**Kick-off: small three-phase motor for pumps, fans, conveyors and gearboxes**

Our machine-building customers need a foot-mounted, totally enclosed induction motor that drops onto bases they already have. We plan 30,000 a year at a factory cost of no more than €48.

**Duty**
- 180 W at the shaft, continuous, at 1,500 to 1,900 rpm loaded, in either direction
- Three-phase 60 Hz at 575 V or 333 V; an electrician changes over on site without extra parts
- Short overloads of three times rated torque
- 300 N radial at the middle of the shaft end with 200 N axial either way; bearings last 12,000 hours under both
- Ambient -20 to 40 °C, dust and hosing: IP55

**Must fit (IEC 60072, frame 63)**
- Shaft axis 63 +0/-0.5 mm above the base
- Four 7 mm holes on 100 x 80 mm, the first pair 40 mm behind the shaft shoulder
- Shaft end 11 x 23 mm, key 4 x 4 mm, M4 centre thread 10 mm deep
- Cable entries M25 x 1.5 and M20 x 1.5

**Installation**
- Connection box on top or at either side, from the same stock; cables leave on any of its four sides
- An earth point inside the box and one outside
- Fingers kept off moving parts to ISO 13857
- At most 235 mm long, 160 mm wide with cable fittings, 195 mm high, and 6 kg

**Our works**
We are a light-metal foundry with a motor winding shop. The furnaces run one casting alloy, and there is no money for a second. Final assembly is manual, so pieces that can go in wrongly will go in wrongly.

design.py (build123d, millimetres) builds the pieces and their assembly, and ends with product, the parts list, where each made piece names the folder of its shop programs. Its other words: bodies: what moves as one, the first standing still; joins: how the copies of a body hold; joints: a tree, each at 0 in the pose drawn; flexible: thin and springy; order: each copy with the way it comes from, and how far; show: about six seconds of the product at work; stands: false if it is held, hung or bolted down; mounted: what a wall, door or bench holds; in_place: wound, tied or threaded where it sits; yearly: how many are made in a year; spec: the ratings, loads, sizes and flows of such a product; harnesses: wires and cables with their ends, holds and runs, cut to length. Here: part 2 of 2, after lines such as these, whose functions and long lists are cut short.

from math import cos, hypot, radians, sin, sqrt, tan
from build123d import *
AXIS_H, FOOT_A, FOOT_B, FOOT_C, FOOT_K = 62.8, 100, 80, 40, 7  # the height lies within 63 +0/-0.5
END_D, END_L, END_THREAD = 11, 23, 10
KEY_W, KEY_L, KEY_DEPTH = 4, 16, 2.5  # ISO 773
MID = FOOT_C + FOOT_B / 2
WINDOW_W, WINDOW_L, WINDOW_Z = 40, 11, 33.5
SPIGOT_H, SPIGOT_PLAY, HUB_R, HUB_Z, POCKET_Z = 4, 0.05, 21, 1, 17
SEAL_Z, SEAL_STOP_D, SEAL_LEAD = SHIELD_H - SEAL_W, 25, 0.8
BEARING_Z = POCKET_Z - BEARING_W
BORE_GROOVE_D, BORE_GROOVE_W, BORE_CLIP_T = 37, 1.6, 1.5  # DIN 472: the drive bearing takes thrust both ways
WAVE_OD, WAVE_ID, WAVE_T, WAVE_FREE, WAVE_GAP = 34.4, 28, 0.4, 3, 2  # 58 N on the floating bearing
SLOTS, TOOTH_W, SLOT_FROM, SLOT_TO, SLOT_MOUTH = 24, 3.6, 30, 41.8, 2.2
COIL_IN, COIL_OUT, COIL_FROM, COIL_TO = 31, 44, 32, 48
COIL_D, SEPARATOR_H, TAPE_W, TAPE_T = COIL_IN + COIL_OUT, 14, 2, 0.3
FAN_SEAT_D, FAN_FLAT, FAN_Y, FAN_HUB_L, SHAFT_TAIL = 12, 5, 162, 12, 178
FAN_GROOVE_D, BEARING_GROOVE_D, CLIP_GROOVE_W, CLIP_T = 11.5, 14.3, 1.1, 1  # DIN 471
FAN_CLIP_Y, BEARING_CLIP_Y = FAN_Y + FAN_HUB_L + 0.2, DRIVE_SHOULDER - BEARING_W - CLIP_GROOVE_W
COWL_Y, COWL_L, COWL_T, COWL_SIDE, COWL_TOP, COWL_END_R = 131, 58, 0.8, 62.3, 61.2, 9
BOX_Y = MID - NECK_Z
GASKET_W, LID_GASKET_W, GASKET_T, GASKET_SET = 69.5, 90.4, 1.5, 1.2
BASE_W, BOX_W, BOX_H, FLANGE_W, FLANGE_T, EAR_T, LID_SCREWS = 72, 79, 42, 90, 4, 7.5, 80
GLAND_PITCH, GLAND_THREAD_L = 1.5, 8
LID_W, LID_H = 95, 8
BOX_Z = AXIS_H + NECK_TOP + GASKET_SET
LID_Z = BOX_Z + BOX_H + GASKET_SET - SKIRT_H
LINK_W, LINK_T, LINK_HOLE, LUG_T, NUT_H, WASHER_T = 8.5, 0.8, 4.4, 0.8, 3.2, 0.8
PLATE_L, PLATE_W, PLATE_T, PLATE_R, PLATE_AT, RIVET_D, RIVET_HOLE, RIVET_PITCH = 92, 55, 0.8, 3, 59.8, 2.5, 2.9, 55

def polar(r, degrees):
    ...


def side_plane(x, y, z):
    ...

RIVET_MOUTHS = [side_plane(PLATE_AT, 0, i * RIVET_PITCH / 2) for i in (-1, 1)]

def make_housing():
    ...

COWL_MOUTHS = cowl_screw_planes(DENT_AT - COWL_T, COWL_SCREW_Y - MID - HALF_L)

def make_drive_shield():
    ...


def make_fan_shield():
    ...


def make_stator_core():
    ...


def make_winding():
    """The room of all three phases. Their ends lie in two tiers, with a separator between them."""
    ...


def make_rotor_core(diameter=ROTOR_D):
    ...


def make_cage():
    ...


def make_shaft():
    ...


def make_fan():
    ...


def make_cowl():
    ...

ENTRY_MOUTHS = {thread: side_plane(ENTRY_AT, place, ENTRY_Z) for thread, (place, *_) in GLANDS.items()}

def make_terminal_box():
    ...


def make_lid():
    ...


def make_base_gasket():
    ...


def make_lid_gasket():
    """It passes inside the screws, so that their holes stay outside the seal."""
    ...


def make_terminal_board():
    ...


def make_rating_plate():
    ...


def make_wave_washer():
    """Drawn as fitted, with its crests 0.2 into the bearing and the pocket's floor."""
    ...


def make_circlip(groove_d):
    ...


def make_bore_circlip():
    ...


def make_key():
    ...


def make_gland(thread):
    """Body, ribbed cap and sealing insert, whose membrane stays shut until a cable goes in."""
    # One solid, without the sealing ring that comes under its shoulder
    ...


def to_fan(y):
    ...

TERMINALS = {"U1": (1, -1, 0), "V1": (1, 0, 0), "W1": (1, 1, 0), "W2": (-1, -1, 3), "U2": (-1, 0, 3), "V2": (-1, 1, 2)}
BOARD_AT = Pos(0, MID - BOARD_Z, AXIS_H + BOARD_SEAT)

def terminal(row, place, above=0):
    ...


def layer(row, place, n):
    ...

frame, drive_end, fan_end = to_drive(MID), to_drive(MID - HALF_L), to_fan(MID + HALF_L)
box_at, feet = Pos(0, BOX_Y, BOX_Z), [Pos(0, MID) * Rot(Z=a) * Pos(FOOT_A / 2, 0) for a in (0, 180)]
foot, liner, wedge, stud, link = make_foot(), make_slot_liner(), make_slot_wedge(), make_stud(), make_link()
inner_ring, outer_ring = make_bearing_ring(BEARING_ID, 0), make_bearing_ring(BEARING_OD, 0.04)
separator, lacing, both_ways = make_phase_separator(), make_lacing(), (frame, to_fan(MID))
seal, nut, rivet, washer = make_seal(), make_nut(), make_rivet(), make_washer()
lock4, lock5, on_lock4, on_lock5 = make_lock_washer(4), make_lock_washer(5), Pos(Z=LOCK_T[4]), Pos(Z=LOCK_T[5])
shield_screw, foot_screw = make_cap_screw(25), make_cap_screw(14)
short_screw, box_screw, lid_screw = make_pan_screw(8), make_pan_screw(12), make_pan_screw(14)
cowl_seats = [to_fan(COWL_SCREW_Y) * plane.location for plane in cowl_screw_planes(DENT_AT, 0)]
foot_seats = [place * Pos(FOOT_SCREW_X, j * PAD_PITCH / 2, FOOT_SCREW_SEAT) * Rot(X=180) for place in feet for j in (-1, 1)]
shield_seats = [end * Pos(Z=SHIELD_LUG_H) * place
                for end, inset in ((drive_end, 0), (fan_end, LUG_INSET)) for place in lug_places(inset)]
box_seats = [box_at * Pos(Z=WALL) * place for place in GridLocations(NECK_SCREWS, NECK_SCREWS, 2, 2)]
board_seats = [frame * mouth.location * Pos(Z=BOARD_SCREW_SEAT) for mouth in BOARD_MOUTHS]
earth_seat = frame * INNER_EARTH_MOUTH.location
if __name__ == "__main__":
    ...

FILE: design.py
    lid_seats = [Pos(0, BOX_Y, LID_Z + LID_H) * place for place in GridLocations(LID_SCREWS, LID_SCREWS, 2, 2)]
    assembly = Compound(children=[
        frame * make_housing(),  # Housing-1
        *[place * foot for place in feet],  # Foot
        *[seat * lock5 for seat in foot_seats],  # Foot lock washer
        *[seat * on_lock5 * foot_screw for seat in foot_seats],  # Foot screw
        frame * make_stator_core(),  # Stator core-1
        *[frame * place * liner for place in PolarLocations(0, SLOTS)],  # Slot liner
        *[frame * place * wedge for place in PolarLocations(0, SLOTS)],  # Slot wedge
        frame * make_winding(),  # Winding-1
        *[way * Pos(Z=COIL_TO) * separator for way in both_ways],  # Phase separator
        *[way * lacing for way in both_ways],  # Lacing
        to_fan(0) * make_shaft(),  # Shaft-1
        frame * make_rotor_core(),  # Rotor core-1
        frame * make_cage(),  # Cage-1
        Pos(0, -END_L / 2, AXIS_H + END_D / 2 - KEY_DEPTH) * make_key(),  # Key-1
        *[end * Pos(Z=BEARING_Z) * inner_ring for end in (drive_end, fan_end)],  # Bearing inner ring
        *[end * Pos(Z=BEARING_Z) * outer_ring for end in (drive_end, fan_end)],  # Bearing outer ring
        drive_end * Pos(Z=BEARING_Z - BORE_CLIP_T) * make_bore_circlip(),  # Bore circlip-1
        drive_end * Pos(Z=POCKET_Z) * make_circlip(BEARING_GROOVE_D),  # Bearing circlip-1
        fan_end * Pos(Z=POCKET_Z + WAVE_GAP / 2) * make_wave_washer(),  # Wave washer-1
        drive_end * make_drive_shield(),  # Drive shield-1
        fan_end * make_fan_shield(),  # Fan shield-1
        *[seat * lock5 for seat in shield_seats],  # Shield lock washer
        *[seat * on_lock5 * shield_screw for seat in shield_seats],  # Shield screw
        *[end * Pos(Z=SEAL_Z) * seal for end in (drive_end, fan_end)],  # Shaft seal
        to_fan(FAN_Y) * make_fan(),  # Fan-1
        to_fan(FAN_CLIP_Y) * make_circlip(FAN_GROOVE_D),  # Circlip-1
        to_fan(COWL_Y) * make_cowl(),  # Cowl-1
        *[seat * washer for seat in cowl_seats],  # Cowl washer
        *[seat * Pos(Z=WASHER_T) * lock4 for seat in cowl_seats],  # Cowl lock washer
        *[seat * Pos(Z=WASHER_T) * on_lock4 * short_screw for seat in cowl_seats],  # Cowl screw
        box_at * Pos(Z=-GASKET_T) * make_base_gasket(),  # Base gasket-1
        box_at * make_terminal_box(),  # Terminal box-1
        *[seat * lock4 for seat in box_seats],  # Box lock washer
        *[seat * on_lock4 * box_screw for seat in box_seats],  # Box screw
        BOARD_AT * make_terminal_board(),  # Terminal board-1
        *[seat * lock4 for seat in board_seats],  # Board lock washer
        *[seat * on_lock4 * box_screw for seat in board_seats],  # Board screw
        *[terminal(row, place) * stud for row, place, _ in TERMINALS.values()],  # Stud
        *[terminal(row, place, LUG_T) * nut for row, place, _ in TERMINALS.values()],  # Lug nut
        *[layer(-1, place, n) * link for n, place in enumerate((-0.5, 0.5, -0.5))],  # Link
        *[layer(-1, place, n) * washer for n, place in enumerate((1, -1))],  # Packing washer
        *[layer(row, place, n) * washer for row, place, n in TERMINALS.values()],  # Terminal washer
        *[layer(row, place, n + 1) * lock4 for row, place, n in TERMINALS.values()],  # Terminal lock washer
        *[layer(row, place, n + 1) * on_lock4 * nut for row, place, n in TERMINALS.values()],  # Terminal nut
        *[earth_seat * Pos(Z=n * WASHER_T) * washer for n in range(2)],  # Earth washer
        earth_seat * Pos(Z=2 * WASHER_T) * lock4,  # Earth lock washer-1
        earth_seat * Pos(Z=2 * WASHER_T) * on_lock4 * box_screw,  # Earth screw-1
        box_at * ENTRY_MOUTHS[25].location * make_gland(25),  # Large gland-1
        box_at * ENTRY_MOUTHS[20].location * make_gland(20),  # Small gland-1
        box_at * Pos(Z=BOX_H + GASKET_SET - GASKET_T) * make_lid_gasket(),  # Lid gasket-1
        Pos(0, BOX_Y, LID_Z) * make_lid(),  # Lid-1
        *[seat * lock4 for seat in lid_seats],  # Lid lock washer
        *[seat * on_lock4 * lid_screw for seat in lid_seats],  # Lid screw
        frame * side_plane(PLATE_AT, 0, 0).location * make_rating_plate(),  # Rating plate-1
        *[frame * mouth.location * Pos(Z=PLATE_T) * rivet for mouth in RIVET_MOUTHS],  # Rivet
    ])


def copies(name, last, first=1):
    return [f"{name}-{n}" for n in range(first, last + 1)]


def put(names, way, travel):
    return {"put": [names] if isinstance(names, str) else names, "from": list(way), "travel": travel}


def screw_down(what, way, travel, last, first=1):
    return [put(copies(f"{what} {part}", last, first), way, travel) for part in ("lock washer", "screw")]


def lead(name, colour):
    """A winding lead in a glass sleeve: from the coil ends, up through the window, to a ring lug on its stud."""
    row, place, _ = TERMINALS[name]
    x, y = row * (8.5 + 5.5 * place), MID - WINDOW_Z - 2
    out = polar(1, (-100, -30, -15)[place + 1])
    return {"name": name, "after": "@board",
            "ends": {"coil": {"on": "Winding-1", "by": "lead", "at": [x, y, AXIS_H + sqrt(COIL_OUT**2 - x**2)], "out": [0, 0, 1]},
                     "stud": {"on": f"Stud-{list(TERMINALS).index(name) + 1}", "by": "ring M4", "at": list(terminal(row, place).position),
                              "out": [row * out[0], out[1], 0], "row": [0, 0, 1]}},
            "runs": [{"via": ["coil", (40, 59, 80)[place + 1], [x, y, BOX_Z], "stud"], "cover": "yellow sleeve"}],
            "wires": [[name, "coil.1", "stud.1", f"0.5 mm2 silicone 600 V {colour}", AMPS]]}


VOLTS, AMPS, HERTZ = 575, 0.44, 60
RED, DIE_CAST = "#b8202f paint", "aluminium A380"
FRONT, BACK, ABOVE, BELOW, SIDE = (0, -1, 0), (0, 1, 0), (0, 0, 1), (0, 0, -1), (1, 0, 0)
product = {
    "name": "IEC 63 foot-mounted three-phase induction motor",
    "yearly": 30000,
    "pieces": {
        "Housing": {"folder": "housing", "material": DIE_CAST, "finish": RED},
        "Foot": {"folder": "foot", "material": DIE_CAST, "finish": RED},
        "Drive shield": {"folder": "drive_shield", "material": DIE_CAST, "finish": RED},
        "Fan shield": {"folder": "fan_shield", "material": DIE_CAST, "finish": RED},
        "Terminal box": {"folder": "terminal_box", "material": DIE_CAST, "finish": RED},
        "Lid": {"folder": "lid", "material": DIE_CAST, "finish": RED},
        "Cowl": {"folder": "cowl", "material": "steel DC01", "finish": RED},
        "Stator core": {"folder": "stator_core", "material": "electrical steel M400-50A", "finish": "steel"},
        "Slot liner": {"folder": "slot_liner", "material": "aramid paper", "finish": "white plastic"},
        "Slot wedge": {"folder": "slot_wedge", "material": "aramid paper", "finish": "white plastic"},
        "Phase separator": {"folder": "phase_separator", "material": "aramid paper", "finish": "white plastic"},
        "Winding": {"folder": "winding", "material": "copper winding", "finish": "copper"},
        "Rotor core": {"folder": "rotor_core", "material": "electrical steel M400-50A", "finish": "steel"},
        # Cages are usually 99.7% aluminium. These bars and rings are sized for 6% slip in A380
        "Cage": {"folder": "cage", "material": DIE_CAST, "finish": "aluminium"},
        "Shaft": {"folder": "shaft", "material": "steel C45", "finish": "steel"},
        "Fan": {"folder": "fan", "material": "PP-GF30", "finish": "black plastic"},
        # Both gaskets are soft, 40 Shore A, so that the lid's edges stay down between the screws
        "Base gasket": {"folder": "base_gasket", "material": "rubber NBR", "finish": "black rubber"},
        "Lid gasket": {"folder": "lid_gasket", "material": "rubber NBR", "finish": "black rubber"},
        "Terminal board": {"folder": "terminal_board", "material": "BMC", "finish": "black plastic"},
        "Stud": {"folder": "stud", "material": "brass C260", "finish": "brass"},
        "Link": {"folder": "link", "material": "brass C260", "finish": "brass"},
        "Rating plate": {"folder": "rating_plate", "material": "aluminium 5052-H32", "finish": "#3a4448 paint"},
        **{f"Bearing {part} ring": {"bought": "sealed ball bearing 6202-2RS C3, greased for life", "material": "bearing steel 100Cr6",
                                    "finish": "steel"} for part in ("inner", "outer")},
        "Wave washer": {"bought": f"bearing preload wave washer {WAVE_OD} x {WAVE_ID} x {WAVE_T}, free height {WAVE_FREE}",
                        "material": "spring steel", "finish": "blackened steel", "flexible": True},
        "Shaft seal": {"bought": "radial shaft seal DIN 3760 AS 14x28x7", "material": "rubber NBR", "finish": "black rubber"},
        **{name: {"bought": f"circlip {size}", "material": "spring steel", "finish": "blackened steel", "flexible": True}
           for name, size in (("Circlip", "DIN 471 12x1"), ("Bearing circlip", "DIN 471 15x1"), ("Bore circlip", "DIN 472 35x1.5"))},
        "Key": {"bought": "parallel key DIN 6885 A 4x4x16", "material": "steel C45", "finish": "steel"},
        "Lacing": {"bought": f"glass lacing tape {TAPE_W} x {TAPE_T}", "material": "fabric", "finish": "white fabric"},
        "Rivet": {"bought": "grooved drive stud ISO 8746 2.5x6", "material": "stainless steel 304", "finish": "stainless steel"},
        **{name: {"bought": f"nylon cable gland M{d}x1.5 IP68 with membrane insert", "material": "PA6", "finish": "black plastic",
                  "threads": [{"male": True, "d": d, "pitch": GLAND_PITCH, "from": [0, 0, 0], "to": [0, 0, -GLAND_THREAD_L]}]}
           for name, d in (("Large gland", 25), ("Small gland", 20))},
        **{f"{what} lock washer": {"bought": "lock washer DIN 7980 5", "material": "stainless spring steel 301", "finish": finish}
           for what, finish in (("Shield", RED), ("Foot", "stainless steel"))},
        **{f"{what} lock washer": {"bought": "lock washer DIN 127 B4", "material": "stainless spring steel 301", "finish": "stainless steel"}
           for what in ("Cowl", "Box", "Board", "Terminal", "Earth", "Lid")},
        "Shield screw": {"bought": "ISO4762 M5x25", "finish": RED},
        "Foot screw": {"bought": "ISO4762 M5x14", "finish": "zinc steel"},
        "Cowl screw": {"bought": "ISO7045 M4x8", "finish": "zinc steel"},
        "Cowl washer": {"bought": "ISO7089 M4", "finish": "zinc steel"},
        "Box screw": {"bought": "ISO7045 M4x12"},
        "Board screw": {"bought": "ISO7045 M4x12"},
        "Lid screw": {"bought": "ISO7045 M4x14", "finish": "zinc steel"},
        "Earth screw": {"bought": "ISO7045 M4x12"},
        "Earth washer": {"bought": "ISO7089 M4"},  # the lug lies between the two, off the aluminium
        "Lug nut": {"bought": "ISO4032 M4", "finish": "brass"},
        "Terminal nut": {"bought": "ISO4032 M4", "finish": "brass"},
        "Packing washer": {"bought": "ISO7089 M4", "finish": "brass"},
        "Terminal washer": {"bought": "ISO7089 M4", "finish": "brass"},
    },
    "bodies": {"frame": ["Housing-1"],
               "rotor": ["Shaft-1", "Rotor core-1", "Cage-1", "Key-1", "Fan-1", "Circlip-1", "Bearing circlip-1",
                         *copies("Bearing inner ring", 2)]},
    "joins": [
        ["Stator core-1", "Housing-1", "press"],
        *[[name, "Stator core-1", "glue"] for name in copies("Slot liner", SLOTS)],
        *[[name, "Winding-1", "glue"] for name in copies("Slot liner", SLOTS) + copies("Slot wedge", SLOTS)],
        *[[name, "Winding-1", "glue"] for name in copies("Phase separator", 2) + copies("Lacing", 2)],
        ["Cage-1", "Rotor core-1", "overmould"],
        # The fan is only a push fit: its flat drives it, shoulder and circlip hold it
        *[[name, "Shaft-1", "press"] for name in ("Rotor core-1", "Key-1", "Fan-1", *copies("Bearing inner ring", 2))],
        ["Circlip-1", "Shaft-1", "snap"], ["Bearing circlip-1", "Shaft-1", "snap"], ["Bore circlip-1", "Drive shield-1", "snap"],
        ["Base gasket-1", "Terminal box-1", "glue"], ["Lid gasket-1", "Lid-1", "glue"],
        ["Shaft seal-1", "Drive shield-1", "press"], ["Shaft seal-2", "Fan shield-1", "press"],
        *[["Terminal board-1", name, "overmould"] for name in copies("Stud", 6)],
        *[[name, "Housing-1", "press"] for name in copies("Rivet", 2)],
    ],
    "joints": [{"name": "shaft", "type": "hinge", "on": "frame", "moves": "rotor", "at": [0, MID, AXIS_H], "axis": [0, 1, 0]}],
    "order": [
        {"put": ["Housing-1"]},
        {"group": "stator", "steps": [
            {"put": ["Stator core-1"]}, put(copies("Slot liner", SLOTS), FRONT, 65),
            # The inserter draws wedges and ready-wound coils in with one stroke
            put(copies("Slot wedge", SLOTS), FRONT, 80), {"put": ["Winding-1"], "in_place": "wound"},
            put("Phase separator-1", FRONT, 20), put("Phase separator-2", BACK, 20), {"put": copies("Lacing", 2), "in_place": "tied"}]},
        put("@stator", FRONT, 105),  # into the housing at 150 C
        {"group": "drive end", "steps": [
            {"put": ["Drive shield-1"]}, put(["Bearing inner ring-1", "Bearing outer ring-1"], BACK, 25), put("Bore circlip-1", BACK, 15)]},
        {"group": "rotor", "steps": [
            {"put": ["Rotor core-1"]}, put("Cage-1", FRONT, 80),
            put("Shaft-1", FRONT, 150),  # up to its collar; the core is then trued and balanced on it
            put("@drive end", FRONT, 60), put("Bearing circlip-1", FRONT, 40),  # both through the seal's seat, pressing on the inner ring
            put(["Bearing inner ring-2", "Bearing outer ring-2"], BACK, 50)]},
        put("@rotor", FRONT, 160), *screw_down("Shield", FRONT, 30, 3),
        {"group": "fan end", "steps": [{"put": ["Fan shield-1"]}, put("Wave washer-1", FRONT, 25)]},  # grease keeps it in the pocket
        put("@fan end", BACK, 60), *screw_down("Shield", BACK, 30, 6, 4),
        put("Shaft seal-1", FRONT, 35), put("Shaft seal-2", BACK, 35),
        put("Fan-1", BACK, 25), put("Circlip-1", BACK, 15), put("Cowl-1", BACK, 65),
        *[put(f"Cowl {part}-{n + 1}", (-mouth.z_dir.X, 0, mouth.z_dir.Y), 12)
          for n, mouth in enumerate(COWL_MOUTHS) for part in ("washer", "lock washer", "screw")],
        put(copies("Foot", 2), BELOW, 25), *screw_down("Foot", BELOW, 30, 4),
        {"group": "box", "steps": [{"put": ["Terminal box-1"]}, put("Base gasket-1", BELOW, 10)]},
        put("@box", ABOVE, 20), *screw_down("Box", ABOVE, 55, 4),
        {"group": "board", "steps": [{"put": copies("Stud", 6)}, put("Terminal board-1", BELOW, 15)]},  # moulded round them
        put("@board", ABOVE, 45), *screw_down("Board", ABOVE, 50, 2),
        put("Earth washer-1", ABOVE, 45), put("Earth washer-2", ABOVE, 45), *screw_down("Earth", ABOVE, 50, 1),
        *[put(names, ABOVE, 35) for names in (copies("Lug nut", 6), ["Link-1", "Packing washer-1"], ["Link-2", "Packing washer-2"], "Link-3",
                                              copies("Terminal washer", 6), copies("Terminal lock washer", 6), copies("Terminal nut", 6))],
        put("Large gland-1", SIDE, 15), put("Small gland-1", SIDE, 50),
        {"group": "lid", "steps": [{"put": ["Lid-1"]}, put("Lid gasket-1", BELOW, 10)]},
        put("@lid", ABOVE, 15), *screw_down("Lid", ABOVE, 20, 4),
        put("Rating plate-1", SIDE, 25), put(copies("Rivet", 2), SIDE, 10), put("Key-1", ABOVE, 10),
    ],
    # The leads are joined to the coils before impregnation; only their lugs go on after the board
    "harnesses": [lead(name, {"U": "brown", "V": "black", "W": "grey"}[name[0]]) for name in TERMINALS],
    "show": [{"move": {"shaft": 180}, "seconds": 1.5}, {"move": {"shaft": 1800}, "seconds": 4.5, "steady": True}],
    "stands": False,
    "mounted": copies("Foot", 2),
    "spec": {
        "volts": VOLTS, "watts": 180, "ip": 55, "grams": 5300, "size": [143, 212, 175],  # watts at the shaft; it draws about 260
        "mates": [["Foot-1", "IEC 63 feet", [0, MID, 0], [0, 0, 1]], ["Shaft-1", "keyed shaft 11"]],
        "loads": [{"joint": "shaft", "newton_metres": 5},  # breakdown torque at 10% over the rated volts
                  {"on": "Shaft-1", "newtons": 300, "way": [0, 0, -1], "at": [0, -END_L / 2, AXIS_H]},
                  *[{"on": "Shaft-1", "newtons": 200, "way": list(way), "at": [0, -END_L / 2, AXIS_H]} for way in (FRONT, BACK)]],
    },
}
